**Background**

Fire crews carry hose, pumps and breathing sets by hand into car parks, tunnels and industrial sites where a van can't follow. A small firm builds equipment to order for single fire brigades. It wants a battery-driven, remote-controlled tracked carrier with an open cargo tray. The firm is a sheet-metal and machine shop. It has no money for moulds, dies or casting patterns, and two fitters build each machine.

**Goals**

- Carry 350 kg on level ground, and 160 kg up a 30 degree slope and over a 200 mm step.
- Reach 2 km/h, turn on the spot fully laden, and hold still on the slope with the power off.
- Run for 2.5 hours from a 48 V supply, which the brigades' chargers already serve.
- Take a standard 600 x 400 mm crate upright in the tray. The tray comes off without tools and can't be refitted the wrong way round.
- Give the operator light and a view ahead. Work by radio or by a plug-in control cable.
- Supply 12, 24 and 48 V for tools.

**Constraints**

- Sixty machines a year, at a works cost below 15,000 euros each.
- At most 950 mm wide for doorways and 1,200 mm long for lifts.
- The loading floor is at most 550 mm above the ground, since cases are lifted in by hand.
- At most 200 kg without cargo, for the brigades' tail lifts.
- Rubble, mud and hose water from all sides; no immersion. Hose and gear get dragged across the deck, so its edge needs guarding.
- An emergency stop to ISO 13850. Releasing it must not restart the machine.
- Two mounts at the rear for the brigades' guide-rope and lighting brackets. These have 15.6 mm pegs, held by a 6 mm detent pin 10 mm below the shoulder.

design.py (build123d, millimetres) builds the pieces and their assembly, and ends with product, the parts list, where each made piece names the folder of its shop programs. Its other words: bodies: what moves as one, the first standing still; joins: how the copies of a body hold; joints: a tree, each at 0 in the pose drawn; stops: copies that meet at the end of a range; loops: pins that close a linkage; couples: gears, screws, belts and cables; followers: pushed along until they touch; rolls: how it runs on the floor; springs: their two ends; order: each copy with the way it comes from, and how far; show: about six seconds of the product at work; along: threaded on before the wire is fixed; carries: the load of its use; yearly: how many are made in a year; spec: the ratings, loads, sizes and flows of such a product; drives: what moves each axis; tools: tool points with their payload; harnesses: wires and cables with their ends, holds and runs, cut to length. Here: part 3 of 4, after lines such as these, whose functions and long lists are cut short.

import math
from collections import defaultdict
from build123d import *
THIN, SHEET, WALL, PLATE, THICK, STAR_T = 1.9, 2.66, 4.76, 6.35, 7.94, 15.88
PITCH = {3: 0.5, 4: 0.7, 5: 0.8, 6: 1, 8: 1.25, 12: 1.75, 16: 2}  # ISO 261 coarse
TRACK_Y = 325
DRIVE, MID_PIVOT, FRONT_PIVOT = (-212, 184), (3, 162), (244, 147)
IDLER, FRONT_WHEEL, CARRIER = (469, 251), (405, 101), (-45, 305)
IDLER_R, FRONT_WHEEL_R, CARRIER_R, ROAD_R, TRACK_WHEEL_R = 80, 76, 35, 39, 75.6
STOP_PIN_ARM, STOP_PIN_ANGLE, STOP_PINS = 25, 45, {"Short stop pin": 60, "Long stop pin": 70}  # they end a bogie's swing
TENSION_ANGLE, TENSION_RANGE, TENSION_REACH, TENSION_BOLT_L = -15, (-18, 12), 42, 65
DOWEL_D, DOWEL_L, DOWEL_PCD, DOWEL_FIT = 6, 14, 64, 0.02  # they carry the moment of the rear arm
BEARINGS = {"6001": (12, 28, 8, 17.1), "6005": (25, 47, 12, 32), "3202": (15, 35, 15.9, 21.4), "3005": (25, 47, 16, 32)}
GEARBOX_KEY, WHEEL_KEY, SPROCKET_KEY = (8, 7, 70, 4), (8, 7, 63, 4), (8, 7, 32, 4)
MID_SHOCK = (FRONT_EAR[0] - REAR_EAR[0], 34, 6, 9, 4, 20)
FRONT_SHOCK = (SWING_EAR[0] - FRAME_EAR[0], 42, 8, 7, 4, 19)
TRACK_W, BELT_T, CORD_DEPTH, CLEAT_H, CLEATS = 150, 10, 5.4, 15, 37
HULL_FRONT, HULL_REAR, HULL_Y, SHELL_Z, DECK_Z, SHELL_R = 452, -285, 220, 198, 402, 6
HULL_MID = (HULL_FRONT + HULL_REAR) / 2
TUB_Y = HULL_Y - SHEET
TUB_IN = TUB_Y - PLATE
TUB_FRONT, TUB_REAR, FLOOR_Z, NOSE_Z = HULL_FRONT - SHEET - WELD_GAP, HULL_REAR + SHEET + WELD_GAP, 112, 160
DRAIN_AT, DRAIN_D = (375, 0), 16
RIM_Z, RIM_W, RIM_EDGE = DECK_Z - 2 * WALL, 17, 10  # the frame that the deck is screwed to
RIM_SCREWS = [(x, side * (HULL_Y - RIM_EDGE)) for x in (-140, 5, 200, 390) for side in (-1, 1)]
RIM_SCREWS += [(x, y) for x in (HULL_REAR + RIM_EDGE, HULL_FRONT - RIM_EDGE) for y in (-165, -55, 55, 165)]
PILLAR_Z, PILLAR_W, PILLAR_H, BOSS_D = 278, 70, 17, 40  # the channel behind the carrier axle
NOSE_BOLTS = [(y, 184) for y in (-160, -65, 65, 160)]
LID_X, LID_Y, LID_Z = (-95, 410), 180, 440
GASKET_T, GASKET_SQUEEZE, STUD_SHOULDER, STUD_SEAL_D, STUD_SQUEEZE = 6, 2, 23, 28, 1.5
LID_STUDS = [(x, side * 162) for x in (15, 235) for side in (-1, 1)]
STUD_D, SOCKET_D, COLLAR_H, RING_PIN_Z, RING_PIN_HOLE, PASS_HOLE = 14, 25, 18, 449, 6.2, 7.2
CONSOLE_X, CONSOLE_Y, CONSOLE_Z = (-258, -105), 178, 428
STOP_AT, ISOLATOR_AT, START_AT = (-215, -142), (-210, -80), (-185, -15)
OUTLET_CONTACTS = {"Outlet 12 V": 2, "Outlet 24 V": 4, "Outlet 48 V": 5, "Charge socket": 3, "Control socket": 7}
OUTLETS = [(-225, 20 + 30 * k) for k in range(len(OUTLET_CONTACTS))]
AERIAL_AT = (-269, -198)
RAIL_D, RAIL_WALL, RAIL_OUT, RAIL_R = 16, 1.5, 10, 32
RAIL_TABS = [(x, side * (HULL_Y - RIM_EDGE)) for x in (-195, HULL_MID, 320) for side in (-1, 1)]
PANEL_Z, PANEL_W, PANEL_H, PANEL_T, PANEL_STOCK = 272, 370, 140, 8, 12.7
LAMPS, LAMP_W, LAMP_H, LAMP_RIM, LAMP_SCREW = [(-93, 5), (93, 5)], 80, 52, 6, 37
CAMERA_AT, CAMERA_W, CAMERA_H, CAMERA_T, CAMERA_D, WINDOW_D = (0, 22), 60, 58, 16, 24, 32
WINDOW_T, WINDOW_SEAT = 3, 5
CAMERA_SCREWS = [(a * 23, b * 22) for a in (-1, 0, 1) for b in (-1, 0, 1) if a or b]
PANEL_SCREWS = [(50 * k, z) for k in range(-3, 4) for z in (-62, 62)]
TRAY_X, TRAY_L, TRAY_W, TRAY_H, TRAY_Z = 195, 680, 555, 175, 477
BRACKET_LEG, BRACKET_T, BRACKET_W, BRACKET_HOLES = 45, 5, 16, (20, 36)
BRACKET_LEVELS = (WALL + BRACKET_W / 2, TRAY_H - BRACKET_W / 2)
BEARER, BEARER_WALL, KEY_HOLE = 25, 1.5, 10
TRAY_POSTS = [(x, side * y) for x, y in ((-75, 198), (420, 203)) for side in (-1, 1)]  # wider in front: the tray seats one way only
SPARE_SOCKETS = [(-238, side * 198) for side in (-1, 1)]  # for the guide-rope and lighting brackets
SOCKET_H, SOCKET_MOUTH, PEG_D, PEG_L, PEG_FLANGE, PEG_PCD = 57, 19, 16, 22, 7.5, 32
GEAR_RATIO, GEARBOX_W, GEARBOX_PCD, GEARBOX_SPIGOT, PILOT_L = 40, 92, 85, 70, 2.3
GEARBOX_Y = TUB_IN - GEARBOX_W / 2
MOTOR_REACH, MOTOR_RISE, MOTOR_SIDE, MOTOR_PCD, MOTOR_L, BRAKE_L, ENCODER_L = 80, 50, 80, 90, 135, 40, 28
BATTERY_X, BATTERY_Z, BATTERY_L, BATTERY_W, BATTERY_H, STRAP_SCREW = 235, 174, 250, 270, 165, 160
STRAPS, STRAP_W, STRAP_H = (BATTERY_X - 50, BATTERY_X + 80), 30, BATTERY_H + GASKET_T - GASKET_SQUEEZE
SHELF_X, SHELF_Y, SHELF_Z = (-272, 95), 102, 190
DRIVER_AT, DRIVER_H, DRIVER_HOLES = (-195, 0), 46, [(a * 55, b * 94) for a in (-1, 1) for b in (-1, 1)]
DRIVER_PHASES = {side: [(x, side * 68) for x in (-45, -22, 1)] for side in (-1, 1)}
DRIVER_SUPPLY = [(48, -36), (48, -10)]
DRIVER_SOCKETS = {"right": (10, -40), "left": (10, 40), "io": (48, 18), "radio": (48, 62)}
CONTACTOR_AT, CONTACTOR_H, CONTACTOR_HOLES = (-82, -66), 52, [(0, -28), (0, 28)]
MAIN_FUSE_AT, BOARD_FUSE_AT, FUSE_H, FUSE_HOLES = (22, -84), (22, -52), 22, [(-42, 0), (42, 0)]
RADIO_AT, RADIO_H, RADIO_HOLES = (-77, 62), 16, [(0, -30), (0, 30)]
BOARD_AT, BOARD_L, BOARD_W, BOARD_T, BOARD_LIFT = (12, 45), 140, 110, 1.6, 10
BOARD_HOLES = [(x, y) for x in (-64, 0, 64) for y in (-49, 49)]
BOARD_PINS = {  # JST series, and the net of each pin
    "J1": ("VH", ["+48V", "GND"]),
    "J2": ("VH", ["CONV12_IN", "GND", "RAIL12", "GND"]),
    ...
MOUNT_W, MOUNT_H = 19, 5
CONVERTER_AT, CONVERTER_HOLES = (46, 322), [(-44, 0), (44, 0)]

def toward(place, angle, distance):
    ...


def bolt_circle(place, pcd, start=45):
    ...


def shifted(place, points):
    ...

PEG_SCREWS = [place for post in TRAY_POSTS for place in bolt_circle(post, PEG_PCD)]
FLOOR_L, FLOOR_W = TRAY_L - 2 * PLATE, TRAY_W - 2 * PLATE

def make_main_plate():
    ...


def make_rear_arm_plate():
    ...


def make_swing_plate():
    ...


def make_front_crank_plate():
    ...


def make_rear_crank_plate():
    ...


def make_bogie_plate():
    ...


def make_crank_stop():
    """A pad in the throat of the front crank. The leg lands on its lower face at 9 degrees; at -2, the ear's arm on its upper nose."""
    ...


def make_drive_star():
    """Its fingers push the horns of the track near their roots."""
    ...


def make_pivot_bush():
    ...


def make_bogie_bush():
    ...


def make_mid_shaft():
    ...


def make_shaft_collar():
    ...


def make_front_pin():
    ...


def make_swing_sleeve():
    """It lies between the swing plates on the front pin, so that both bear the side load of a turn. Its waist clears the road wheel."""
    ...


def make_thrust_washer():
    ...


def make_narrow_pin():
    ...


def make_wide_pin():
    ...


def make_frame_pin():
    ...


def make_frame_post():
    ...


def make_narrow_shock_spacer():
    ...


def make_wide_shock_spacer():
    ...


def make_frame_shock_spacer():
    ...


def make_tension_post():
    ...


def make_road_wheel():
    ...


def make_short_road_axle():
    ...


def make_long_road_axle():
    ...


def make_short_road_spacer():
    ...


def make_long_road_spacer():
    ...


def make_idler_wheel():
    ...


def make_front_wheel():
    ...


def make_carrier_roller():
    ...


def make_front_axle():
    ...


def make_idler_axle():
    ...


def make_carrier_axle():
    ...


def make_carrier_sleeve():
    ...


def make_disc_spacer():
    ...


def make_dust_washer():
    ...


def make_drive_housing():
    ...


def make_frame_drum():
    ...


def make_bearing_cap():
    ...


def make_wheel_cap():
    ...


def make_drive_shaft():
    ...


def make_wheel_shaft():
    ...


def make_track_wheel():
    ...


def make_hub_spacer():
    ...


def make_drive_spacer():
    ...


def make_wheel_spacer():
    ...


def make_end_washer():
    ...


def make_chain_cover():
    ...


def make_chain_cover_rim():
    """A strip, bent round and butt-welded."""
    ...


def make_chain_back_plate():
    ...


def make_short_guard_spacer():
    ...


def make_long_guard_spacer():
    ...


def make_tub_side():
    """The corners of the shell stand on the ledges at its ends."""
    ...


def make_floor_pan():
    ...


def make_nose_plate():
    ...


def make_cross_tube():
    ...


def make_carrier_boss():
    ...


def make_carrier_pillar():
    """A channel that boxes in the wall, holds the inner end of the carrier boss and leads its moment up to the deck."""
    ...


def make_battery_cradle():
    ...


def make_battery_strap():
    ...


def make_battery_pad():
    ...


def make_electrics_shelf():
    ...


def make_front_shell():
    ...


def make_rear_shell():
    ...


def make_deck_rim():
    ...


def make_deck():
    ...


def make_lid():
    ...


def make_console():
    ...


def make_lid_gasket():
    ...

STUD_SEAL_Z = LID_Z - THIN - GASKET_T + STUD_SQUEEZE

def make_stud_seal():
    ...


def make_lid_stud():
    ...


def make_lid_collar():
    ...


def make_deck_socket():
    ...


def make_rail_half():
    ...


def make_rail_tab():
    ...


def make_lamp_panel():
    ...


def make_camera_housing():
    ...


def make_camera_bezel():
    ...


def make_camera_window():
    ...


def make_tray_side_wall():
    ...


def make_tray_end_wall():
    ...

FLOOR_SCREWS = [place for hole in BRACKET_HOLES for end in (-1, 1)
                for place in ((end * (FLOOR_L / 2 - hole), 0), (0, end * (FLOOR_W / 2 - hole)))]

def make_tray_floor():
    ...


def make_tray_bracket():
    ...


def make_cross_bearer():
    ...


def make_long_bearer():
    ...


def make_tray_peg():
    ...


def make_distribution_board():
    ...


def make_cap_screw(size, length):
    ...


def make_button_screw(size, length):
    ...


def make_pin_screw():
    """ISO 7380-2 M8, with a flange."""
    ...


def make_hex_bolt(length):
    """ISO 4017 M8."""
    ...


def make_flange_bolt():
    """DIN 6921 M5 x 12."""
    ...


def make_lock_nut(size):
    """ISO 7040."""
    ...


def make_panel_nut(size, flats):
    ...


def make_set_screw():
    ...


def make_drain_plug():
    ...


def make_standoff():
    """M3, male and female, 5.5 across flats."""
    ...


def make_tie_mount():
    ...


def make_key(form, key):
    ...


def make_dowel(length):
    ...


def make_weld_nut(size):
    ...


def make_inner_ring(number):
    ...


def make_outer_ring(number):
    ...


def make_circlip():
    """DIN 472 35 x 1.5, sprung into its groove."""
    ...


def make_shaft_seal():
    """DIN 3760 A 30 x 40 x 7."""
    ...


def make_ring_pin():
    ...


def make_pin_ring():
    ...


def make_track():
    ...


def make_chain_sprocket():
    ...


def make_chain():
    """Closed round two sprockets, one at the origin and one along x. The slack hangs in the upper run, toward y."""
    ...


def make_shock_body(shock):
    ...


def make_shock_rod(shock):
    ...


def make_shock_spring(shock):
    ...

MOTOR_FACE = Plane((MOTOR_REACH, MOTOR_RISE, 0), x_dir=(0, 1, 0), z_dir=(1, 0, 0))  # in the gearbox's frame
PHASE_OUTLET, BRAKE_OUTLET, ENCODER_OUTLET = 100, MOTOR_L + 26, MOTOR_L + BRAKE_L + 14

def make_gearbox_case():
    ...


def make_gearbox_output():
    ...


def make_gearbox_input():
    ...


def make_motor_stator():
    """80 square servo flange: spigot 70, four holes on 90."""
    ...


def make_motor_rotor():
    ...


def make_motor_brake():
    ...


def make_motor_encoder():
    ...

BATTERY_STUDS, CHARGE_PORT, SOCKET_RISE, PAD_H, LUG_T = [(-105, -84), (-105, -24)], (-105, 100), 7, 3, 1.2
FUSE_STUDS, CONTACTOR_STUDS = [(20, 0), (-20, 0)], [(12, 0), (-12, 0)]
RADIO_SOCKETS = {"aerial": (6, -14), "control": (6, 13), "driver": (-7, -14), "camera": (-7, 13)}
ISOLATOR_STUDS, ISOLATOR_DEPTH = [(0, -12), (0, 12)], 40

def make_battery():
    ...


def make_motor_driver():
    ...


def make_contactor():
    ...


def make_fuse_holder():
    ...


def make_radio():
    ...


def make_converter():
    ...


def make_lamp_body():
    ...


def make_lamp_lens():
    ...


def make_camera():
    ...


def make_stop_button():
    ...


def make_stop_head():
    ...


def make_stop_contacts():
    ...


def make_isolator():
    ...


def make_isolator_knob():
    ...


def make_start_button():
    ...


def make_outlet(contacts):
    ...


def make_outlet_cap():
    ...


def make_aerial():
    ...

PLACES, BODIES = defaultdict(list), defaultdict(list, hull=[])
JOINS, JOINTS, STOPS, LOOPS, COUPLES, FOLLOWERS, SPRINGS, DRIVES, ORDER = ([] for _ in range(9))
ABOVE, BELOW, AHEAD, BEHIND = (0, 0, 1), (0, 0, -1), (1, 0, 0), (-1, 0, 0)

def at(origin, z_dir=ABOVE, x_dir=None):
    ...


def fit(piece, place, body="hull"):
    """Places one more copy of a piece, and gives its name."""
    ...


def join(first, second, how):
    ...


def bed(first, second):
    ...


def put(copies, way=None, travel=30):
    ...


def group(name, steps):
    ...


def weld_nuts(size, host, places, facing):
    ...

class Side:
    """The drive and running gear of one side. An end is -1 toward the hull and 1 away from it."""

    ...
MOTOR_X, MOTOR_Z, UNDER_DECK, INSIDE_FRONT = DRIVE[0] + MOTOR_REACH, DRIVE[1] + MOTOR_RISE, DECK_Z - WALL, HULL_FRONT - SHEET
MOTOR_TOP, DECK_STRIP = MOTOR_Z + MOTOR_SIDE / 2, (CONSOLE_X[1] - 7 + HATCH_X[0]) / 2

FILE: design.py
# Self-adhesive tie mounts: the copy that each sticks to, its place, the way it faces, the way of the wires
TUB_MOUNTS = {
    **{f"{name} phases": ("Rear shell-1", (-135, sign * TUB_Y, 295), (0, -sign, 0), BEHIND) for name, sign in (("right", -1), ("left", 1))},
    **{f"{name} encoder": (f"Carrier pillar-{k}", (CARRIER[0], sign * (TUB_IN - PILLAR_H), 342), (0, -sign, 0), BEHIND)
       for k, name, sign in ((1, "right", -1), (2, "left", 1))},
    **{f"wall {k}": (f"{half} shell-1", (x, TUB_Y, 375), (0, -1, 0), BEHIND)
       for k, (half, x) in enumerate((("Front", 370), ("Front", 265), ("Front", 160), ("Rear", 60)), 1)},
    **{f"front {k}": ("Front shell-1", (INSIDE_FRONT, y, 350), BEHIND, (0, 1, 0)) for k, y in enumerate((-15, 125), 1)},
    **{f"battery {pole}": ("Battery-1", (BATTERY_X - BATTERY_L / 2, y, 270), BEHIND, BELOW)
       for pole, (_, y) in zip(("plus", "minus"), BATTERY_STUDS)},
    "shelf front": ("Electrics shelf-1", (55, -24, SHELF_Z), ABOVE, BEHIND),
    "shelf rear": ("Electrics shelf-1", (-45, -24, SHELF_Z), ABOVE, BEHIND),
}
DECK_MOUNTS = {
    **{use: ("Deck-1", (DECK_STRIP, y, UNDER_DECK), BELOW, AHEAD) for use, y in
       (("fused", -92), ("switched", -62), ("buttons", -15), ("coax 2", 25), ("outlets", 55), ("charger", 110), ("control", 140))},
    "coax 1": ("Deck-1", (-195, -186, UNDER_DECK), BELOW, AHEAD),
}
MOUNTS = {}


def stick_mounts(mounts):
    steps = defaultdict(list)
    for name, (host, place, facing, along) in mounts.items():
        MOUNTS[name] = fit("Tie mount", at(place, facing, along))
        join(MOUNTS[name], host, "glue")
        steps[facing].append(MOUNTS[name])
    return [put(copies, facing, 50) for facing, copies in steps.items()]


def weld_hull():
    """One watertight box. The tub is MIG-welded and then bored; the legs of the shell halves are sprung against its sides,
    and every edge of the lap is seal-welded. The seams above are TIG-welded and ground flush."""
    pan, shelf = fit("Floor pan", Location()), fit("Electrics shelf", Location())
    cradle = fit("Battery cradle", at((BATTERY_X, 0, BATTERY_Z)))
    tubes = [fit("Cross tube", at((x, 0, z), (0, 1, 0), ABOVE)) for x, z in (MID_PIVOT, FRONT_PIVOT)]
    front, rear, rim = fit("Front shell", Location()), fit("Rear shell", Location()), fit("Deck rim", Pos(0, 0, RIM_Z))
    for pair in ((shelf, pan), (front, rear), (front, pan), (rear, pan), (front, rim), (rear, rim)):
        join(*pair, "weld")
    ORDER.extend([put(pan), weld_nuts(5, pan, [(TUB_FRONT - SHEET, y, z) for y, z in NOSE_BOLTS], BEHIND), put(shelf, ABOVE, 100)])
    for side in SIDES:
        plate = side.tub_side = fit("Tub side", side.layer(TUB_IN - TRACK_Y, PLATE, 1))
        boss = fit("Carrier boss", side.axial(CARRIER, TRACK_Y - TUB_Y, -1))
        pillar = fit("Carrier pillar", at(side.point(CARRIER, TUB_IN - TRACK_Y), ABOVE, (-side.sign, 0, 0)))
        for other in (pan, cradle, boss, pillar, front, rear, rim, *tubes):
            join(plate, other, "weld")
        for other in (boss, rim):
            join(pillar, other, "weld")
        ORDER.extend([put(plate, side.way()), put(boss, side.way(-1)), put(pillar, side.way(-1))])
    nuts = weld_nuts(5, cradle, [(x, end * STRAP_SCREW, BATTERY_Z - SHEET) for x in STRAPS for end in (-1, 1)], BELOW)
    cradle = group("cradle", [put(cradle), nuts])
    front = group("front shell", [put(front), weld_nuts(4, front, [(INSIDE_FRONT, y, PANEL_Z + z) for y, z in PANEL_SCREWS], BEHIND)])
    nose, plug = fit("Nose plate", Location()), fit("Drain plug", at((*DRAIN_AT, FLOOR_Z)))
    bed(nose, pan)
    join(plug, pan, "snap")
    ORDER.extend([put(tubes, (0, 1, 0), 520), put(cradle, ABOVE, 220), put(front, AHEAD, 380), put(rear, BEHIND, 380), put(rim, ABOVE),
                  put(nose, AHEAD), put([fit("Flange bolt", at((TUB_FRONT + SHEET, y, z), AHEAD)) for y, z in NOSE_BOLTS], AHEAD), put(plug, BELOW)])


def fit_electrics():
    for piece, place, holes in (("Motor driver", DRIVER_AT, DRIVER_HOLES), ("Contactor", CONTACTOR_AT, CONTACTOR_HOLES),
                                ("Main fuse", MAIN_FUSE_AT, FUSE_HOLES), ("Board fuse", BOARD_FUSE_AT, FUSE_HOLES),
                                ("Radio", RADIO_AT, RADIO_HOLES)):
        ORDER.extend([put(fit(piece, at((*place, SHELF_Z))), ABOVE, 200),
                      put([fit("Unit screw", at((*hole, SHELF_Z + 4))) for hole in shifted(place, holes)], ABOVE)])
    for piece, side in zip(("Converter 12 V", "Converter 24 V"), SIDES):
        wall = TRACK_Y - TUB_IN
        ORDER.extend([put(fit(piece, side.axial(CONVERTER_AT, wall, -1)), side.way(-1)),
                      put([fit("Unit screw", side.axial(hole, wall + 4, -1)) for hole in shifted(CONVERTER_AT, CONVERTER_HOLES)], side.way(-1))])
    straps = []
    for x in STRAPS:
        strap, pad = fit("Battery strap", at((x, 0, BATTERY_Z))), fit("Battery pad", at((x, 0, BATTERY_Z + BATTERY_H - GASKET_SQUEEZE)))
        join(pad, strap, "glue")
        straps.append(put(group(f"{strap} padded", [put(strap), put(pad, BELOW, 180)]), ABOVE, 200))
    holes, level = shifted(BOARD_AT, BOARD_HOLES), SHELF_Z + BOARD_LIFT
    ORDER.extend([put([fit("Standoff", at((*hole, SHELF_Z))) for hole in holes], ABOVE),
                  put(fit("Distribution board", at((*BOARD_AT, level))), ABOVE, 200),
                  put([fit("Board screw", at((*hole, level + BOARD_T))) for hole in holes], ABOVE),
                  put(fit("Battery", at((BATTERY_X, 0, BATTERY_Z))), ABOVE, 200), *straps,
                  put([fit("Flange bolt", at((x, end * STRAP_SCREW, BATTERY_Z + THIN))) for x in STRAPS for end in (-1, 1)], ABOVE),
                  *build_lamp_panel(), *stick_mounts(TUB_MOUNTS)])


def build_lamp_panel():
    frame = at((HULL_FRONT, 0, PANEL_Z), AHEAD)
    face, steps = PANEL_T + CAMERA_T, [put(fit("Lamp panel", frame))]
    for y, z in LAMPS:
        steps += [put([fit("Lamp body", frame * Pos(y, z)), fit("Lamp lens", frame * Pos(y, z))], BEHIND),
                  put([fit("Lamp screw", frame * at((y, z + end * LAMP_SCREW, -3), BELOW)) for end in (-1, 1)], BEHIND)]
    for piece, level in (("Camera housing", PANEL_T), ("Camera", face - WINDOW_SEAT), ("Camera window", face - WINDOW_T), ("Camera bezel", face)):
        steps.append(put(fit(piece, frame * Pos(*CAMERA_AT, level)), AHEAD, 50))
    steps.append(put([fit("Camera screw", frame * Pos(*place, face + SHEET)) for place in shifted(CAMERA_AT, CAMERA_SCREWS)], AHEAD))
    for pair in (("Lamp panel-1", "Front shell-1"), ("Lamp body-1", "Lamp panel-1"), ("Lamp body-2", "Lamp panel-1"),
                 ("Camera housing-1", "Lamp panel-1"), ("Camera window-1", "Camera bezel-1"), ("Camera bezel-1", "Camera housing-1")):
        bed(*pair)
    return [put(group("lamp panel", steps), AHEAD, 50), put([fit("Panel screw", frame * Pos(*place, PANEL_T)) for place in PANEL_SCREWS], AHEAD)]


def build_rail():
    """Two bent halves, butt-welded, on six welded tabs."""
    halves = [fit("Rail half", at((HULL_MID, 0, DECK_Z + SHEET + RAIL_D / 2), ABOVE, way)) for way in (AHEAD, BEHIND)]
    tabs = [fit("Rail tab", at((x, y, DECK_Z), ABOVE, (0, y, 0))) for x, y in RAIL_TABS]
    join(*halves, "weld")
    for tab, (x, _) in zip(tabs, RAIL_TABS):
        join(tab, halves[x < HULL_MID], "weld")
        bed(tab, "Deck-1")
    return [put(group("rail", [put(halves[0]), put(halves[1], BEHIND), put(tabs, BELOW)]), ABOVE, 80),
            put([fit("Flange bolt", at((*place, DECK_Z + SHEET))) for place in RAIL_TABS], ABOVE)]


def fit_deck():
    """Deck and console lift off as one cover and lay the drives open. All their leads are undone through the hatch."""
    deck, console = fit("Deck", Pos(0, 0, DECK_Z - WALL)), fit("Console", Pos(0, 0, CONSOLE_Z))
    join(console, deck, "weld")
    bed(deck, "Deck rim-1")
    gasket, sockets, under = fit("Lid gasket", Pos(sum(LID_X) / 2, 0, DECK_Z)), TRAY_POSTS + SPARE_SOCKETS, CONSOLE_Z - THIN
    join(gasket, deck, "glue")
    for number in range(1, len(sockets) + 1):
        bed(f"Deck socket-{number}", deck)
    join("Isolator knob-1", "Isolator-1", "press")  # it pushes onto a splined spindle, drawn plain
    stop, isolator = at((*STOP_AT, CONSOLE_Z)), at((*ISOLATOR_AT, CONSOLE_Z))
    seals = [fit("Stud seal", at((*place, STUD_SEAL_Z))) for place in LID_STUDS]
    cover = group("deck", [
        put(deck), put(console, ABOVE), put(gasket, ABOVE),
        put([fit("Deck socket", at((*place, DECK_Z))) for place in sockets], ABOVE),
        put([fit("Lid stud", at((*place, DECK_Z), ABOVE, (0, 1, 0))) for place in LID_STUDS], ABOVE), put(seals, ABOVE),
        put([fit("Deck screw", at((*place, DECK_Z - WALL), BELOW)) for place in sockets + LID_STUDS], BELOW),
        put(fit("Aerial", at((*AERIAL_AT, DECK_Z))), ABOVE), put(fit("Aerial nut", at((*AERIAL_AT, DECK_Z - WALL))), BELOW),
        put([fit("Stop button", stop), fit("Stop head", stop)], ABOVE), put(fit("Switch nut", at((*STOP_AT, under))), BELOW),
        put(fit("Stop contacts", stop), BELOW, 50),
        put(fit("Isolator", isolator), BELOW, 60), put(fit("Switch nut", isolator * Pos(0, 0, 3)), ABOVE), put(fit("Isolator knob", isolator), ABOVE),
        put(fit("Start button", at((*START_AT, CONSOLE_Z))), ABOVE, 40), put(fit("Start nut", at((*START_AT, under))), BELOW, 40),
        put([fit(piece, at((*place, CONSOLE_Z))) for piece, place in zip(OUTLET_CONTACTS, OUTLETS)], ABOVE),
        put([fit("Outlet nut", at((*place, under))) for place in OUTLETS], BELOW),
        put([fit("Outlet cap", at((*place, CONSOLE_Z))) for place in OUTLETS], ABOVE), *stick_mounts(DECK_MOUNTS)])
    JOINS.extend([f"Outlet cap-{k}", f"{piece}-1", "press"] for k, piece in enumerate(OUTLET_CONTACTS, 1))
    ORDER.extend([put(cover, ABOVE, 60), put([fit("Flange bolt", at((*place, DECK_Z))) for place in RIM_SCREWS], ABOVE), *build_rail()])


def ring_pin(place, way, holder):
    """A quick-release pin, pushed in from way, its ring hanging."""
    frame = at(Vector(*place, RING_PIN_Z) + Vector(way) * SOCKET_D / 2, way, tuple(Vector(BELOW).cross(Vector(way))))
    pin = fit("Ring pin", frame)
    join(pin, holder, "snap")
    ORDER.append(put([pin, fit("Pin ring", frame)], way, 34))


def fit_lid():
    lid = fit("Lid", Pos(0, 0, LID_Z))
    collars = [fit("Lid collar", at((*place, LID_Z), ABOVE, (0, 1, 0))) for place in LID_STUDS]
    ORDER.append(put(group("lid", [put(lid), put(collars, ABOVE)]), ABOVE, 80))
    for collar, (x, y) in zip(collars, LID_STUDS):
        join(collar, lid, "weld")
        ring_pin((x, y), (0, math.copysign(1, y), 0), collar)


def fit_tray():
    frame = Pos(TRAY_X, 0, TRAY_Z)
    cross = fit("Cross bearer", frame * at((0, 0, -BEARER / 2), ABOVE, (0, 1, 0)))
    steps = [put(cross)]
    for way in (AHEAD, BEHIND):
        tube = fit("Long bearer", frame * at((0, 0, -BEARER / 2), ABOVE, way))
        join(tube, cross, "weld")
        steps.append(put(tube, way))
    steps += [put(fit("Tray floor", frame), ABOVE), put([fit("Tray peg", at((*place, DECK_Z + SOCKET_H))) for place in TRAY_POSTS], BELOW),
              put([fit("Peg screw", at((*place, TRAY_Z - PEG_FLANGE), BELOW)) for place in PEG_SCREWS], BELOW),  # they clock the cross holes
              put([fit("Deck screw", at((*place, TRAY_Z + WALL))) for place in TRAY_POSTS], ABOVE)]
    walls = [(frame * Rot(0, 0, 90 * k), *sizes) for k, sizes in
             enumerate([("Tray end wall", FLOOR_L / 2, FLOOR_W / 2), ("Tray side wall", FLOOR_W / 2, FLOOR_L / 2)] * 2)]
    steps += [put([fit("Tray bracket", turn * at((reach, 0, WALL), (0, 1, 0), BEHIND)) for turn, _, reach, _ in walls], ABOVE),
              put([fit("Floor screw", frame * at((*place, -BEARER_WALL), BELOW)) for place in FLOOR_SCREWS], BELOW)]
    for turn, piece, reach, _ in walls:
        out = tuple(turn.x_axis.direction)
        steps += [put(fit(piece, turn * at((reach, 0, 0), AHEAD)), out),
                  put([fit("Flange bolt", turn * at((reach + PLATE, 0, WALL + hole), AHEAD)) for hole in BRACKET_HOLES], out)]
    for level in BRACKET_LEVELS:
        steps.append(put([fit("Tray bracket", turn * at((reach, half, level), ABOVE, BEHIND)) for turn, _, reach, half in walls], ABOVE, TRAY_H))
        for turn, _, reach, half in walls:
            steps.append(put([fit("Flange bolt", turn * at((reach + PLATE, end * (half - hole), level), AHEAD))
                              for end in (-1, 1) for hole in BRACKET_HOLES], tuple(turn.x_axis.direction)))
    ORDER.append(put(group("tray", steps), ABOVE, 60))
    for k, place in enumerate(TRAY_POSTS + SPARE_SOCKETS, 1):
        ring_pin(place, AHEAD if place[0] > TRAY_X or place in SPARE_SOCKETS else BEHIND, f"Deck socket-{k}")


SIDES = [Side("right", -1), Side("left", 1)]
weld_hull()
for each in SIDES:
    each.drive()
fit_electrics()
fit_deck()
for each in SIDES:
    each.suspension()
    each.track()
    each.chain_cover()
fit_lid()
fit_tray()


# ---------------------------------------------------------------- wiring
#
# Rails
#   48 V drives    battery, 70 A fuse, isolator, contactor, driver    10 mm2, 58 A, 100 A for seconds
#   48 V board     from the isolator through a 10 A fuse              AWG16, 8.2 A
#   12 V, 10 A     right converter, behind F1                         lamps (F6), outlet (F5)
#   24 V, 6 A      left converter, behind F2                          brakes (F8), outlet (F7)
#   5 V, 1 A       driver                                             encoders, radio, camera
# Drivers and cables
#   Motors         one 50 A channel of the driver each                three leads of 4 mm2, 25 A
#   Encoders       encoder and Hall inputs of the driver              10 x 0.14, screened
#   Brakes         Q1 on the board, fed through relay K1              J6, J7
#   Lamps          Q2 on the board                                    J8
#   Stop button    drops K1, and with it contactor and brake supply   J4; only the start button picks K1 up again
#   Driver         charges its capacitors from CONTROL, runs on RUN   J10

HARNESSES = []
BOARD = "Distribution board-1"
ENCODER_CORES = [("5V", "red"), ("0V", "black"), ("A", "green"), ("A-", "yellow"), ("B", "grey"), ("B-", "pink"), ("Z", "violet"),
                 ("HALL_U", "white"), ("HALL_V", "brown"), ("HALL_W", "blue")]


def harness(name, after, ends, runs, bundle=6, cover=None, **conductors):
    """A word in a run that names no end is a tie mount; bundle is the diameter that its tie closes on."""
    holds = {}
    for word in {word for run in runs for word in run if isinstance(word, str) and word not in ends}:
        _, place, facing, along = {**TUB_MOUNTS, **DECK_MOUNTS}[word]
        holds[word] = {"tie": MOUNTS[word], "at": list(Vector(place) + Vector(facing) * (MOUNT_H + bundle / 2)), "along": along}
    runs = [{"via": run, "cover": cover} for run in runs] if cover else runs
    HARNESSES.append({"name": name, "after": after, "ends": ends, "holds": dict(sorted(holds.items())), "runs": runs, **conductors})


def end(copy, by, place, z, out, row=(0, 1, 0), **more):
    return {"on": copy, "by": by, "at": [*place, z], "out": list(Vector(out).normalized()), "row": row, **more}


def ring(copy, size, unit, stud, top, out, axis=ABOVE, **more):
    return end(copy, f"ring M{size}", *shifted(unit, [stud]), top + PAD_H * axis[2], out, axis, **more)


def plug(reference, **more):
    return {"board": BOARD, "ref": reference, **more}


def driver_socket(name, by, **more):
    return end("Motor driver-1", by, *shifted(DRIVER_AT, [DRIVER_SOCKETS[name]]), DRIVER_TOP + SOCKET_RISE, ABOVE, **more)


def radio_socket(name, by, **more):
    return end("Radio-1", by, *shifted(RADIO_AT, [RADIO_SOCKETS[name]]), SHELF_Z + RADIO_H + SOCKET_RISE, ABOVE, **more)


def outlet(piece):
    return end(f"{piece}-1", "solder", dict(zip(OUTLET_CONTACTS, OUTLETS))[piece], CONSOLE_Z - 16, BELOW, pitch=4)


def board_wires(reference, far_ends, size, colours, amps):
    """One wire from each used pin of a board plug."""
    pins = [(pin, net) for pin, net in enumerate(BOARD_PINS[reference][1], 1) if net]
    return [[net, f"board.{pin}", far, f"{size} {colour}", amps] for (pin, net), far, colour in zip(pins, far_ends.split(), colours.split())]


DRIVER_TOP, BATTERY_TOP, FUSE_TOP, CONTACTOR_TOP = SHELF_Z + DRIVER_H, BATTERY_Z + BATTERY_H, SHELF_Z + FUSE_H, SHELF_Z + CONTACTOR_H
IN_TUB, ON_DECK, LATER = MOUNTS["shelf rear"], MOUNTS["coax 1"], {"after": "@deck"}

def wire_supply():
    def lead(name, after, net, colour, first, second, way, amps=58):
        harness(name, after, {"a": first, "b": second}, [["a", *way, "b"]], bundle=6.6,
                wires=[[net, "a.1", "b.1", f"10 mm2 silicone {colour}", amps]])

    battery, isolator = (BATTERY_X, 0), CONSOLE_Z - ISOLATOR_DEPTH
    lead("Battery plus", IN_TUB, "PACK", "red", ring("Battery-1", 6, battery, BATTERY_STUDS[0], BATTERY_TOP, BEHIND, **LATER),
         ring("Main fuse-1", 6, MAIN_FUSE_AT, FUSE_STUDS[0], FUSE_TOP, AHEAD), [94, "battery plus", 80])
    lead("Fuse to isolator", ON_DECK, "FUSED", "red", ring("Isolator-1", 6, ISOLATOR_AT, ISOLATOR_STUDS[0], isolator, AHEAD, BELOW),
         ring("Main fuse-1", 6, MAIN_FUSE_AT, FUSE_STUDS[1], FUSE_TOP, BEHIND, **LATER), [108, "fused", 225, (-42, -92, 330), (-38, -86, 245)])
    lead("Isolator to contactor", ON_DECK, "SWITCHED", "red", ring("Isolator-1", 6, ISOLATOR_AT, ISOLATOR_STUDS[1], isolator, AHEAD, BELOW),
         ring("Contactor-1", 6, CONTACTOR_AT, CONTACTOR_STUDS[0], CONTACTOR_TOP + LUG_T, (0, 1, 0), **LATER), [108, "switched", 185, (-55, -35, 320)])
    lead("Contactor to driver", IN_TUB, "DRIVES", "red", ring("Contactor-1", 6, CONTACTOR_AT, CONTACTOR_STUDS[1], CONTACTOR_TOP, (-2, 1, 0)),
         ring("Motor driver-1", 6, DRIVER_AT, DRIVER_SUPPLY[0], DRIVER_TOP, (2, -1, 0)), [41])
    lead("Board fuse link", IN_TUB, "SWITCHED", "red", ring("Contactor-1", 6, CONTACTOR_AT, CONTACTOR_STUDS[0], CONTACTOR_TOP, (5, 1, 0)),
         ring("Board fuse-1", 6, BOARD_FUSE_AT, FUSE_STUDS[1], FUSE_TOP, (-5, -1, 0)), [64], 8.2)
    lead("Battery minus", IN_TUB, "GND", "black", ring("Battery-1", 6, battery, BATTERY_STUDS[1], BATTERY_TOP, BEHIND),
         ring("Motor driver-1", 6, DRIVER_AT, DRIVER_SUPPLY[1], DRIVER_TOP, AHEAD),
         [94, "battery minus", 98, "shelf front", 102, "shelf rear", 110])
    harness("Board supply", IN_TUB,
            {"board": plug("J1"), "fuse": ring("Board fuse-1", 6, BOARD_FUSE_AT, FUSE_STUDS[0], FUSE_TOP, (1, 1, 0)),
             "minus": ring("Motor driver-1", 6, DRIVER_AT, DRIVER_SUPPLY[1], DRIVER_TOP + LUG_T, (1, 1, 0))},  # the star point
            [["fuse", 90, (55, -22, 245), "board"], ["board", 220, (-50, 2, 275), "minus"]],
            wires=board_wires("J1", "fuse.1 minus.1", "AWG16", "red black", 8.2))
    harness("Contactor coil", IN_TUB,
            {"board": plug("J5"), "coil": end("Contactor-1", "lead", toward(CONTACTOR_AT, 90, 22), SHELF_Z + 35, (0, 1, 0), AHEAD)},
            [["coil", 95, (-55, -15, 240), "board"]], wires=board_wires("J5", "coil.1 coil.2", "AWG22", "orange black", 0.13))
    harness("Driver signals", IN_TUB, {"board": plug("J10"), "driver": driver_socket("io", "JST XH 5")}, [["board", 155, (-100, 17, 275), "driver"]],
            wires=board_wires("J10", "driver.1 driver.2 driver.3 driver.4 driver.5", "AWG22", "red orange yellow white black", 0.3))
    for (volts, reference, length), side in zip(((12, "J2", 280), (24, "J3", 210)), SIDES):
        leads = end(f"Converter {volts} V-1", "lead", (CONVERTER_AT[0] + 37, side.sign * (TUB_IN - 17)), CONVERTER_AT[1], AHEAD, ABOVE)
        harness(f"Converter {volts} V", IN_TUB, {"board": plug(reference), "unit": leads},
                [["unit", length, (94, side.sign * 155, 315), (62, side.sign * 110, 300), "board"]], cover="braid",
                wires=board_wires(reference, "unit.1 unit.2 unit.3 unit.4", "AWG16 silicone", "red black yellow blue", 8))


def wire_motor(number, side):
    name, y = side.name, side.sign * GEARBOX_Y
    rings = {phase: ring("Motor driver-1", 5, DRIVER_AT, stud, DRIVER_TOP, side.way()) for phase, stud in zip("UVW", DRIVER_PHASES[side.sign])}
    harness(f"Phases, {name}", IN_TUB,
            {"motor": end(f"Motor stator-{number}", "lead", (MOTOR_X + PHASE_OUTLET, y + side.sign * 3), MOTOR_TOP + 9, BEHIND), **rings},
            [["motor", 115, (-90, side.sign * 189, 295), f"{name} phases"],  # clear of the edge of the tub side
             *[[f"{name} phases", length, (DRIVER_AT[0] + x, y, 290), phase]
               for phase, length, (x, _) in zip(rings, (215, 198, 182), DRIVER_PHASES[side.sign])]], bundle=10.6,
            wires=[[f"{name} {phase}", f"motor.{pin}", f"{phase}.1", f"4 mm2 silicone {colour}", 25]
                   for pin, (phase, colour) in enumerate(zip(rings, ("yellow", "green", "blue")), 1)])
    harness(f"Encoder, {name}", IN_TUB,
            {"encoder": end(f"Motor encoder-{number}", "lead", (MOTOR_X + ENCODER_OUTLET, y), MOTOR_Z + 33, ABOVE),
             "driver": driver_socket(name, "Micro-Fit 2x5", keyed="each lead reaches only the socket of its side")},
            [["encoder", 165, (30, y, 335), f"{name} encoder", 270, (-160, side.sign * 110, 325), "driver"]],
            cables=[{"kind": "10x0.14 screened cable", "d": 5.9, "from": "encoder", "to": "driver",
                     "cores": [[f"{name} {net}", str(pin), str(pin), colour, 0.1] for pin, (net, colour) in enumerate(ENCODER_CORES, 1)]}])
    reference, length = {"right": ("J6", 215), "left": ("J7", 150)}[name]
    harness(f"Brake, {name}", IN_TUB, {"board": plug(reference, keyed="both brake sockets carry the same circuit"),
                                      "brake": end(f"Motor brake-{number}", "lead", (MOTOR_X + BRAKE_OUTLET, y), MOTOR_TOP, ABOVE, AHEAD)},
            [["brake", length, (20, y - side.sign * 45, 285), "board"]], wires=board_wires(reference, "brake.1 brake.2", "AWG22", "brown blue", 0.6))


def wire_fittings():
    stop = end("Stop contacts-1", "ferrule", STOP_AT, CONSOLE_Z - 47, BELOW, AHEAD, pitch=10)
    harness("Buttons", ON_DECK,
            {"board": plug("J4", **LATER), "stop": stop, "start": end("Start button-1", "solder", START_AT, CONSOLE_Z - 30, BELOW, pitch=5)},
            [["stop", 210, (-175, -90, 350), "buttons", 220, (-50, 20, 330), "board"], ["start", 110, "buttons"]], bundle=4.8, cover="braid",
            wires=board_wires("J4", "stop.1 stop.2 start.1 start.2", "AWG22", "red yellow white orange", 0.2))
    harness("Outlets", ON_DECK, {"board": plug("J9", **LATER), **{f"v{volts}": outlet(f"Outlet {volts} V") for volts in (12, 24, 48)}},
            [["v12", 160, "outlets", 205, (-50, 62, 330), "board"], ["v24", 155, "outlets"], ["v48", 160, "outlets"]], bundle=8, cover="braid",
            wires=board_wires("J9", "v48.2 v48.1 v24.2 v24.1 v12.2 v12.1", "0.75 mm2", "red black orange black yellow black", 4))
    port = end("Battery-1", "XT60", *shifted((BATTERY_X, 0), [CHARGE_PORT]), BATTERY_TOP + SOCKET_RISE, ABOVE, **LATER)
    harness("Charger", ON_DECK, {"socket": outlet("Charge socket"), "pack": port}, [["socket", 155, "charger", 255, (90, 102, 392), "pack"]],
            wires=[["CHARGE+", "socket.2", "pack.1", "1.5 mm2 silicone red", 7], ["CHARGE-", "socket.1", "pack.2", "1.5 mm2 silicone black", 7]])
    harness("Control cable", ON_DECK, {"socket": outlet("Control socket"), "radio": radio_socket("control", "Micro-Fit 2x2", **LATER)},
            [["socket", 150, "control", 230, (-40, 120, 335), "radio"]],
            cables=[{"kind": "4x0.25 screened twisted-pair cable", "d": 5.2, "from": "socket", "to": "radio",
                     "cores": [[net, str(pin), str(pin), colour, 0.1] for pin, (net, colour) in
                               enumerate((("0V", "black"), ("CAN_H", "yellow"), ("CAN_L", "green"), ("5V", "red")), 1)]}])
    harness("Aerial", ON_DECK, {"aerial": end("Aerial-1", "SMA", AERIAL_AT, DECK_Z - 12, BELOW), "radio": radio_socket("aerial", "SMA", **LATER)},
            [["aerial", 100, "coax 1", 290, (-155, -165, 380), (-145, -80, 365), (-135, 10, 380), "coax 2", 205, (-65, 40, 340), "radio"]], bundle=3,
            cables=[{"kind": "coax RG174", "d": 2.8, "from": "aerial", "to": "radio"}])
    harness("Radio link", IN_TUB, {"radio": radio_socket("driver", "JST XH 3"), "driver": driver_socket("radio", "JST XH 3")},
            [["radio", 130, (-115, 55, 275), "driver"]],
            wires=[[net, f"radio.{pin}", f"driver.{pin}", f"AWG24 {colour}", 0.6]
                   for pin, (net, colour) in enumerate((("SBUS", "white"), ("5V", "red"), ("0V", "black")), 1)])
    lamps = {name: end(f"Lamp body-{k}", "lead", (HULL_FRONT - 30, y), PANEL_Z + z, BEHIND) for k, name, (y, z) in zip((1, 2), ("right", "left"), LAMPS)}
    camera = end("Camera-1", "lead", (HULL_FRONT + PANEL_T + CAMERA_T - WINDOW_SEAT - 36, CAMERA_AT[0]), PANEL_Z + CAMERA_AT[1], BEHIND)
    harness("Lamps and camera", IN_TUB,
            {"board": plug("J8"), **lamps, "camera": camera, "radio": radio_socket("camera", "JST PH 3")},
            [["right", 130, "front 1", 143, "front 2", 130, "wall 1", 108, "wall 2", 108, "wall 3", 103, "wall 4", 320, (-20, 170, 368), (-86, 105, 320), "radio"],
             ["left", 115, "front 2"], ["camera", 172, (405, 45, 330), "front 2"], ["wall 3", 305, (70, 125, 360), "board"]],
            bundle=7.2, cover="braid", wires=board_wires("J8", "right.1 right.2 left.1 left.2", "AWG22 silicone", "red black red black", 1.5),
            cables=[{"kind": "3x0.14 screened cable", "d": 3.8, "from": "camera", "to": "radio",
                     "cores": [["VIDEO", "1", "1", "yellow", 0.05], ["5V", "2", "2", "red", 0.2], ["0V", "3", "3", "black", 0.2]]}])


wire_supply()
for count, each in enumerate(SIDES, 1):
    wire_motor(count, each)
wire_fittings()


# ---------------------------------------------------------------- assembly

# Screws that have no lock nut go in with medium thread-locker, which is not listed as a join
CAP_SCREWS = {"Housing screw": (8, 25), "Pivot bolt": (8, 50), "Star screw": (8, 20), "Frame screw": (6, 110), "Motor screw": (6, 20),
              "Cap screw": (5, 16), "Floor screw": (5, 12), "Peg screw": (4, 12), "Unit screw": (4, 8), "Lamp screw": (4, 10), "Board screw": (3, 6),
              "Guard screw": (6, 80)}
BUTTON_SCREWS = {"Deck screw": (8, 16), "Post screw": (5, 16), "Panel screw": (4, 14), "Camera screw": (3, 25)}
PANEL_NUTS = {"Switch nut": (22, 26), "Start nut": (19, 22), "Outlet nut": (16, 19), "Aerial nut": (12, 15)}
KEYS = {"Gearbox key": ("A", GEARBOX_KEY), "Wheel key": ("A", WHEEL_KEY), "Sprocket key": ("B", SPROCKET_KEY)}


def copies(name, piece):
    return [place * piece for place in PLACES[name]]


if __name__ == "__main__":
    assembly = Compound(children=[
        *copies("Tub side", make_tub_side()),  # Tub side
        *copies("Floor pan", make_floor_pan()),  # Floor pan
        *copies("Nose plate", make_nose_plate()),  # Nose plate
        *copies("Cross tube", make_cross_tube()),  # Cross tube
        *copies("Carrier boss", make_carrier_boss()),  # Carrier boss
        *copies("Carrier pillar", make_carrier_pillar()),  # Carrier pillar
        *copies("Battery cradle", make_battery_cradle()),  # Battery cradle
        *copies("Battery strap", make_battery_strap()),  # Battery strap
        *copies("Electrics shelf", make_electrics_shelf()),  # Electrics shelf
        *copies("Rail half", make_rail_half()),  # Rail half
        *copies("Rail tab", make_rail_tab()),  # Rail tab
        *copies("Chain cover", make_chain_cover()),  # Chain cover
        *copies("Chain cover rim", make_chain_cover_rim()),  # Chain cover rim
        *copies("Chain back plate", make_chain_back_plate()),  # Chain back plate
        *copies("Short guard spacer", make_short_guard_spacer()),  # Short guard spacer
        *copies("Long guard spacer", make_long_guard_spacer()),  # Long guard spacer
        *copies("Front shell", make_front_shell()),  # Front shell
        *copies("Rear shell", make_rear_shell()),  # Rear shell
        *copies("Deck rim", make_deck_rim()),  # Deck rim
        *copies("Deck", make_deck()),  # Deck
        *copies("Console", make_console()),  # Console
        *copies("Lid", make_lid()),  # Lid
        *copies("Lid collar", make_lid_collar()),  # Lid collar
        *copies("Camera bezel", make_camera_bezel()),  # Camera bezel
        *copies("Lamp panel", make_lamp_panel()),  # Lamp panel
        *copies("Camera housing", make_camera_housing()),  # Camera housing
        *copies("Narrow shock spacer", make_narrow_shock_spacer()),  # Narrow shock spacer
        *copies("Wide shock spacer", make_wide_shock_spacer()),  # Wide shock spacer
        *copies("Frame shock spacer", make_frame_shock_spacer()),  # Frame shock spacer
        *copies("Main plate", make_main_plate()),  # Main plate
        *copies("Rear arm plate", make_rear_arm_plate()),  # Rear arm plate
        *copies("Swing plate", make_swing_plate()),  # Swing plate
        *copies("Front crank plate", make_front_crank_plate()),  # Front crank plate
        *copies("Rear crank plate", make_rear_crank_plate()),  # Rear crank plate
        *copies("Bogie plate", make_bogie_plate()),  # Bogie plate
        *copies("Crank stop", make_crank_stop()),  # Crank stop
        *copies("Drive star", make_drive_star()),  # Drive star
        *copies("Tray side wall", make_tray_side_wall()),  # Tray side wall
        *copies("Tray end wall", make_tray_end_wall()),  # Tray end wall
        *copies("Tray floor", make_tray_floor()),  # Tray floor
        *copies("Tray bracket", make_tray_bracket()),  # Tray bracket
        *copies("Cross bearer", make_cross_bearer()),  # Cross bearer
        *copies("Long bearer", make_long_bearer()),  # Long bearer
        *copies("Drive shaft", make_drive_shaft()),  # Drive shaft
        *copies("Wheel shaft", make_wheel_shaft()),  # Wheel shaft
        *copies("Mid shaft", make_mid_shaft()),  # Mid shaft
        *copies("Front pin", make_front_pin()),  # Front pin
        *copies("Front axle", make_front_axle()),  # Front axle
        *copies("Idler axle", make_idler_axle()),  # Idler axle
        *copies("Carrier axle", make_carrier_axle()),  # Carrier axle
        *copies("Narrow pin", make_narrow_pin()),  # Narrow pin
        *copies("Wide pin", make_wide_pin()),  # Wide pin
        *copies("Frame pin", make_frame_pin()),  # Frame pin
        *copies("Frame post", make_frame_post()),  # Frame post
        *copies("Tension post", make_tension_post()),  # Tension post
        *copies("Short road axle", make_short_road_axle()),  # Short road axle
        *copies("Long road axle", make_long_road_axle()),  # Long road axle
        *copies("Shaft collar", make_shaft_collar()),  # Shaft collar
        *copies("Short road spacer", make_short_road_spacer()),  # Short road spacer
        *copies("Long road spacer", make_long_road_spacer()),  # Long road spacer
        *copies("Carrier sleeve", make_carrier_sleeve()),  # Carrier sleeve
        *copies("Swing sleeve", make_swing_sleeve()),  # Swing sleeve
        *copies("Disc spacer", make_disc_spacer()),  # Disc spacer
        *copies("Dust washer", make_dust_washer()),  # Dust washer
        *copies("Hub spacer", make_hub_spacer()),  # Hub spacer
        *copies("Drive spacer", make_drive_spacer()),  # Drive spacer
        *copies("Wheel spacer", make_wheel_spacer()),  # Wheel spacer
        *copies("End washer", make_end_washer()),  # End washer
        *copies("Deck socket", make_deck_socket()),  # Deck socket
        *copies("Lid stud", make_lid_stud()),  # Lid stud
        *copies("Tray peg", make_tray_peg()),  # Tray peg
        *copies("Pivot bush", make_pivot_bush()),  # Pivot bush
        *copies("Bogie bush", make_bogie_bush()),  # Bogie bush
        *copies("Thrust washer", make_thrust_washer()),  # Thrust washer
        *copies("Road wheel", make_road_wheel()),  # Road wheel
        *copies("Idler wheel", make_idler_wheel()),  # Idler wheel
        *copies("Front wheel", make_front_wheel()),  # Front wheel
        *copies("Carrier roller", make_carrier_roller()),  # Carrier roller
        *copies("Track wheel", make_track_wheel()),  # Track wheel
        *copies("Drive housing", make_drive_housing()),  # Drive housing
        *copies("Frame drum", make_frame_drum()),  # Frame drum
        *copies("Bearing cap", make_bearing_cap()),  # Bearing cap
        *copies("Wheel cap", make_wheel_cap()),  # Wheel cap
        *copies("Camera window", make_camera_window()),  # Camera window
        *copies("Lid gasket", make_lid_gasket()),  # Lid gasket
        *copies("Stud seal", make_stud_seal()),  # Stud seal
        *copies("Battery pad", make_battery_pad()),  # Battery pad
        *copies("Distribution board", make_distribution_board()),  # Distribution board
        *copies("Track", make_track()),  # Track
        *copies("Chain", make_chain()),  # Chain
        *copies("Chain sprocket", make_chain_sprocket()),  # Chain sprocket
        *copies("Middle shock body", make_shock_body(MID_SHOCK)),  # Middle shock body
        *copies("Middle shock rod", make_shock_rod(MID_SHOCK)),  # Middle shock rod
        *copies("Middle shock spring", make_shock_spring(MID_SHOCK)),  # Middle shock spring
        *copies("Front shock body", make_shock_body(FRONT_SHOCK)),  # Front shock body
        *copies("Front shock rod", make_shock_rod(FRONT_SHOCK)),  # Front shock rod
        *copies("Front shock spring", make_shock_spring(FRONT_SHOCK)),  # Front shock spring
        *copies("Inner ring 6001", make_inner_ring("6001")),  # Inner ring 6001
        *copies("Outer ring 6001", make_outer_ring("6001")),  # Outer ring 6001
        *copies("Inner ring 3202", make_inner_ring("3202")),  # Inner ring 3202
        *copies("Outer ring 3202", make_outer_ring("3202")),  # Outer ring 3202
        *copies("Inner ring 3005", make_inner_ring("3005")),  # Inner ring 3005
        *copies("Outer ring 3005", make_outer_ring("3005")),  # Outer ring 3005
        *copies("Inner ring 6005", make_inner_ring("6005")),  # Inner ring 6005
        *copies("Outer ring 6005", make_outer_ring("6005")),  # Outer ring 6005
        *copies("Circlip", make_circlip()),  # Circlip
        *copies("Shaft seal", make_shaft_seal()),  # Shaft seal
        *copies("Gearbox case", make_gearbox_case()),  # Gearbox case
        *copies("Gearbox input", make_gearbox_input()),  # Gearbox input
        *copies("Gearbox output", make_gearbox_output()),  # Gearbox output
        *copies("Motor stator", make_motor_stator()),  # Motor stator
        *copies("Motor rotor", make_motor_rotor()),  # Motor rotor
        *copies("Motor brake", make_motor_brake()),  # Motor brake
        *copies("Motor encoder", make_motor_encoder()),  # Motor encoder
        *copies("Battery", make_battery()),  # Battery
        *copies("Motor driver", make_motor_driver()),  # Motor driver
        *copies("Contactor", make_contactor()),  # Contactor
        *copies("Tie mount", make_tie_mount()),  # Tie mount
        *copies("Radio", make_radio()),  # Radio
        *copies("Aerial", make_aerial()),  # Aerial
        *copies("Lamp body", make_lamp_body()),  # Lamp body
        *copies("Lamp lens", make_lamp_lens()),  # Lamp lens
        *copies("Camera", make_camera()),  # Camera
        *copies("Stop button", make_stop_button()),  # Stop button
        *copies("Stop head", make_stop_head()),  # Stop head
        *copies("Stop contacts", make_stop_contacts()),  # Stop contacts
        *copies("Isolator", make_isolator()),  # Isolator
        *copies("Isolator knob", make_isolator_knob()),  # Isolator knob
        *copies("Start button", make_start_button()),  # Start button
        *copies("Dowel", make_dowel(DOWEL_L)),  # Dowel
        *copies("Short stop pin", make_dowel(STOP_PINS["Short stop pin"])),  # Short stop pin
        *copies("Long stop pin", make_dowel(STOP_PINS["Long stop pin"])),  # Long stop pin
        *copies("Ring pin", make_ring_pin()),  # Ring pin
        *copies("Pin ring", make_pin_ring()),  # Pin ring
        *copies("Standoff", make_standoff()),  # Standoff
        *copies("Set screw", make_set_screw()),  # Set screw
        *copies("Drain plug", make_drain_plug()),  # Drain plug
        *copies("Outlet cap", make_outlet_cap()),  # Outlet cap
        *copies("Flange bolt", make_flange_bolt()),  # Flange bolt
        *copies("Main fuse", make_fuse_holder()),  # Main fuse
        *copies("Board fuse", make_fuse_holder()),  # Board fuse
        *copies("Converter 12 V", make_converter()),  # Converter 12 V
        *copies("Converter 24 V", make_converter()),  # Converter 24 V
        *copies("End bolt", make_hex_bolt(16)),  # End bolt
        *copies("Tension bolt", make_hex_bolt(TENSION_BOLT_L)),  # Tension bolt
        *copies("Wheel nut", make_lock_nut(12)),  # Wheel nut
        *copies("Lock nut", make_lock_nut(8)),  # Lock nut
        *copies("Outlet 12 V", make_outlet(OUTLET_CONTACTS["Outlet 12 V"])),  # Outlet 12 V
        *copies("Outlet 24 V", make_outlet(OUTLET_CONTACTS["Outlet 24 V"])),  # Outlet 24 V
        *copies("Outlet 48 V", make_outlet(OUTLET_CONTACTS["Outlet 48 V"])),  # Outlet 48 V
        *copies("Charge socket", make_outlet(OUTLET_CONTACTS["Charge socket"])),  # Charge socket
        *copies("Control socket", make_outlet(OUTLET_CONTACTS["Control socket"])),  # Control socket
        *copies("Weld nut M4", make_weld_nut(4)),  # Weld nut M4
        *copies("Weld nut M5", make_weld_nut(5)),  # Weld nut M5
        *copies("Housing screw", make_cap_screw(*CAP_SCREWS["Housing screw"])),  # Housing screw
        *copies("Pivot bolt", make_cap_screw(*CAP_SCREWS["Pivot bolt"])),  # Pivot bolt
        *copies("Star screw", make_cap_screw(*CAP_SCREWS["Star screw"])),  # Star screw
        *copies("Peg screw", make_cap_screw(*CAP_SCREWS["Peg screw"])),  # Peg screw
        *copies("Frame screw", make_cap_screw(*CAP_SCREWS["Frame screw"])),  # Frame screw
        *copies("Guard screw", make_cap_screw(*CAP_SCREWS["Guard screw"])),  # Guard screw
        *copies("Cap screw", make_cap_screw(*CAP_SCREWS["Cap screw"])),  # Cap screw
        *copies("Motor screw", make_cap_screw(*CAP_SCREWS["Motor screw"])),  # Motor screw
        *copies("Floor screw", make_cap_screw(*CAP_SCREWS["Floor screw"])),  # Floor screw
        *copies("Unit screw", make_cap_screw(*CAP_SCREWS["Unit screw"])),  # Unit screw
        *copies("Lamp screw", make_cap_screw(*CAP_SCREWS["Lamp screw"])),  # Lamp screw
        *copies("Board screw", make_cap_screw(*CAP_SCREWS["Board screw"])),  # Board screw
        *copies("Pin screw", make_pin_screw()),  # Pin screw
        *copies("Deck screw", make_button_screw(*BUTTON_SCREWS["Deck screw"])),  # Deck screw
        *copies("Post screw", make_button_screw(*BUTTON_SCREWS["Post screw"])),  # Post screw
        *copies("Panel screw", make_button_screw(*BUTTON_SCREWS["Panel screw"])),  # Panel screw
        *copies("Camera screw", make_button_screw(*BUTTON_SCREWS["Camera screw"])),  # Camera screw
        *copies("Switch nut", make_panel_nut(*PANEL_NUTS["Switch nut"])),  # Switch nut
        *copies("Start nut", make_panel_nut(*PANEL_NUTS["Start nut"])),  # Start nut
        *copies("Outlet nut", make_panel_nut(*PANEL_NUTS["Outlet nut"])),  # Outlet nut
        *copies("Aerial nut", make_panel_nut(*PANEL_NUTS["Aerial nut"])),  # Aerial nut
        *copies("Gearbox key", make_key(*KEYS["Gearbox key"])),  # Gearbox key
        *copies("Wheel key", make_key(*KEYS["Wheel key"])),  # Wheel key
        *copies("Sprocket key", make_key(*KEYS["Sprocket key"])),  # Sprocket key
    ])

RED, PALE, GREY = "#c8141e paint", "#d5d8cc paint", "#9eabb2 paint"
MADE = [
    ("structural steel S355", "black paint", ["Tub side"]),
    ("mild steel S235", "black paint", ["Floor pan", "Nose plate", "Cross tube", "Carrier boss", "Carrier pillar",
        "Battery cradle", "Battery strap", "Electrics shelf", "Rail half", "Rail tab",
        "Chain cover", "Chain cover rim", "Chain back plate", "Short guard spacer", "Long guard spacer"]),
    ("mild steel S235", RED, ["Front shell", "Rear shell", "Deck rim", "Deck", "Console", "Lid", "Camera bezel"]),
    ("aluminium 6061-T6", RED, ["Lamp panel", "Camera housing", "Narrow shock spacer", "Wide shock spacer", "Frame shock spacer"]),
    ("structural steel S355", PALE, ["Main plate", "Rear arm plate", "Swing plate", "Front crank plate", "Rear crank plate",
        "Bogie plate"]),
    ("aluminium 6061-T6", GREY, ["Tray side wall", "Tray end wall", "Tray floor"]),
    ("stainless steel 304", "stainless steel", ["Tray bracket", "Cross bearer", "Long bearer", "Lid collar"]),
    ("alloy steel 42CrMo4", "zinc steel", ["Drive shaft", "Wheel shaft", "Front axle", "Idler axle", "Carrier axle"]),
    ("alloy steel 42CrMo4", "steel", ["Mid shaft", "Front pin", "Narrow pin", "Wide pin", "Frame pin"]),
    ("steel C45", "zinc steel", ["Frame post", "Tension post", "Short road axle", "Long road axle"]),
    ("free-cutting steel 11SMnPb30", "zinc steel", ["Shaft collar", "Short road spacer", "Long road spacer", "Carrier sleeve", "Swing sleeve",
        "Disc spacer", "Dust washer", "Hub spacer", "Drive spacer", "Wheel spacer", "End washer", "Deck socket", "Lid stud", "Tray peg"]),
    ("sintered bronze", "bronze", ["Pivot bush", "Bogie bush"]),
    ("phosphor bronze", "bronze", ["Thrust washer"]),
    ("PA6", "black plastic", ["Road wheel", "Idler wheel", "Front wheel", "Carrier roller", "Crank stop"]),
    ("aluminium 6061-T6", "#26282b paint", ["Track wheel", "Drive star", "Drive housing", "Frame drum", "Bearing cap", "Wheel cap"]),
    ("acrylic", "clear", ["Camera window"]),
    ("foam", "black foam", ["Lid gasket", "Stud seal", "Battery pad"]),
    ("FR4", "green", ["Distribution board"]),
]


def thread(male, d, start, end, pitch=None):
    return {"male": male, "d": d, "pitch": pitch or PITCH[d], "from": list(start), "to": list(end)}


def barrel_thread(d, low, high, male=True):
    return [thread(male, d, (0, 0, low), (0, 0, high), 1.5 if d == 22 else 1)]


def drive_to(angle, seconds, swing_arm=0, front_crank=0, front_bogie=0, rear_crank=0, rear_bogie=0):
    joints = {"drive": angle, "swing arm": swing_arm, "front crank": front_crank, "front bogie": front_bogie,
              "rear crank": rear_crank, "rear bogie": rear_bogie}
    move = {f"{side.name} {joint}": value for side in SIDES for joint, value in joints.items()}
    return {"move": {**move, "roll": round(math.radians(angle) * (TRACK_WHEEL_R + CORD_DEPTH))}, "seconds": seconds, "steady": True}


def bought(name, material, finish, grams, **more):
    return {"bought": name, "material": material, "finish": finish, "grams": grams, **more}


GEARBOX = "right-angle hypoid gearbox size 050, 40:1, 130 N m rated, 260 N m peak, hollow shaft 25"
# The brakes give 96 N m a side: they hold 160 kg on 30 degrees, and stop 350 kg on the level at 0.46 g, before the tail lifts
MOTOR = "brushless servo motor 80 flange, 48 V 1000 W 25 A, 3000 rpm, 3.2 N m, with 24 V 2.4 N m spring brake and 2500-line encoder"
LAMP = "flush LED work lamp 12 V 18 W, six LEDs, IP67"
STOP = "emergency stop button 22 mm, 40 mm low head, twist release, 1 NC, IP65"
ISOLATOR = "battery isolator switch 60 V 100 A, 22 mm panel mount, red knob"
RING_PIN = "detent pin 6 x 25 with ring, stainless"
SHOCKS = {"Middle": "coil-over shock absorber 155 mm, 16 mm lined eyes, spring 84 N/mm, free length 109 mm",
          "Front": "coil-over shock absorber 135 mm, 16 mm lined eyes, chrome-silicon spring 207 N/mm, ground ends, free length 93 mm"}
GEARBOX_THREADS = [thread(False, 8, (*place, end * GEARBOX_W / 2), (*place, end * (GEARBOX_W / 2 - 16)))
                   for end in (-1, 1) for place in bolt_circle((0, 0), GEARBOX_PCD)]
GEARBOX_THREADS += [thread(False, 6, MOTOR_FACE.from_local_coords(place), MOTOR_FACE.from_local_coords((*place, -16)))
                    for place in bolt_circle((0, 0), MOTOR_PCD)]

product = {
    "name": "Tracked carrier robot with cargo tray",
    "yearly": 60,
    "pieces": {
        **{name: {"folder": name.lower().replace(" ", "_"), "material": material, "finish": finish}
           for material, finish, names in MADE for name in names},
        "Track": bought("endless corded rubber track 150 wide, 2358 round, 37 pitches, two rows of drive horns", "rubber", "#45474b rubber", 7900),
        "Chain": bought("sealed O-ring roller chain 428H, 48 pitches, 23 kN", "steel", "grey steel", 520),
        "Chain sprocket": bought("sprocket for 428 chain, 18 hardened teeth, bore 25, keyway 8, hub 40 x 32", "steel C45", "yellow zinc steel", 320),
        **{f"{kind} shock {part}": bought(name, material, finish, grams) for kind, name in SHOCKS.items() for part, material, finish, grams in
           (("body", "aluminium", "aluminium", 90), ("rod", "steel", "black paint", 100),
            ("spring", "spring steel", "chrome", {"Middle": 210, "Front": 290}[kind]))},
        **{f"{ring} ring {number}": {"bought": f"BEARING {number}"} for number in ("6001", "6005") for ring in ("Inner", "Outer")},
        **{f"{ring} ring {number}": bought("double-row angular contact ball bearing {}-2RS, {} x {} x {}".format(number, *BEARINGS[number]),
                                           "steel", "steel", grams)
           for number, masses in (("3202", (23, 43)), ("3005", (40, 65))) for ring, grams in zip(("Inner", "Outer"), masses)},
        "Circlip": bought("bore circlip DIN 472 35 x 1.5, groove 37 x 1.6", "spring steel", "blackened spring steel", 3.3, flexible=True),
        "Shaft seal": bought("rotary shaft seal 30 x 40 x 7, type A, nbr", "rubber", "black rubber", 9),
        "Drain plug": bought("rubber blanking plug for a 16 hole in 2.5 to 3 sheet, epdm", "rubber", "black rubber", 2.3),
        "Outlet cap": bought("push-on rubber dust cap for GX16 socket", "rubber", "black rubber", 1.4),
        "Gearbox case": bought(GEARBOX, "aluminium", "grey paint", 3200, threads=GEARBOX_THREADS),
        "Gearbox input": bought(GEARBOX, "steel", "steel", 400),
        "Gearbox output": bought(GEARBOX, "steel", "steel", 1250),
        "Motor stator": bought(MOTOR, "aluminium", "black paint", 2300),
        "Motor rotor": bought(MOTOR, "steel", "steel", 1100),
        "Motor brake": bought(MOTOR, "steel", "zinc steel", 750),
        "Motor encoder": bought(MOTOR, "aluminium", "black plastic", 150),
        "Battery": bought("lithium-ion battery pack 48 V 40 Ah, with handle, 100 A BMS protection, thermistors and a charge port fused at 10 A "
                          "that is dead without its charger", "steel", "blue paint", 15000),
        "Motor driver": bought("two-channel brushless motor driver 48 V, 2 x 50 A, CAN, S.BUS, encoder inputs, precharge input",
                               "aluminium", "aluminium", 1300),
        "Contactor": bought("sealed DC contactor 100 A, coil 48 V 6 W", "PBT-GF30", "black plastic", 200),
        "Main fuse": bought("bolt-down fuse 70 A 58 V in holder", "PBT-GF30", "black plastic", 80),
        "Board fuse": bought("bolt-down fuse 10 A 58 V in holder", "PBT-GF30", "black plastic", 80),
        "Tie mount": bought("self-adhesive cable tie mount 19 x 19, nylon", "PA6", "white plastic", 0.9),
        "Radio": bought("2.4 GHz control receiver with video link, 5 V 2 W, S.BUS, CAN port, failsafe", "ABS", "dark grey plastic", 30),
        "Converter 12 V": bought("potted DC-DC converter 48 V to 12 V 10 A", "aluminium", "aluminium", 300),
        "Converter 24 V": bought("potted DC-DC converter 48 V to 24 V 6 A", "aluminium", "aluminium", 300),
        "Aerial": bought("2.4 GHz stub aerial, M12 stud, SMA", "ABS", "black plastic", 30, threads=barrel_thread(12, -12, 0)),
        "Lamp body": bought(LAMP, "aluminium", "chrome", 260),
        "Lamp lens": bought(LAMP, "PC", "clear", 10),
        "Camera": bought("flanged bullet camera 24 mm, 5 V 1 W", "aluminium", "black paint", 35),
        "Stop button": bought(STOP, "PA6", "black plastic", 14, threads=barrel_thread(22, -13, 0)),
        "Stop head": bought(STOP, "PA6", "red plastic", 14),
        "Stop contacts": bought(STOP, "PA6", "grey plastic", 20),
        "Isolator": bought(ISOLATOR, "PA6", "black plastic", 130, threads=barrel_thread(22, -THIN, 12)),
        "Isolator knob": bought(ISOLATOR, "PA6", "red plastic", 15),
        "Start button": bought("sealed push button 19 mm, momentary, 1 NO, 5 A", "stainless steel 304", "stainless steel", 25,
                               threads=barrel_thread(19, -16, 0)),
        **{name: bought(f"panel socket 16 mm, keyed, {contacts} female contacts, 125 V {7 if contacts < 4 else 5} A, sealed", "zinc", "nickel", 14,
                        threads=barrel_thread(16, -12, 0)) for name, contacts in OUTLET_CONTACTS.items()},
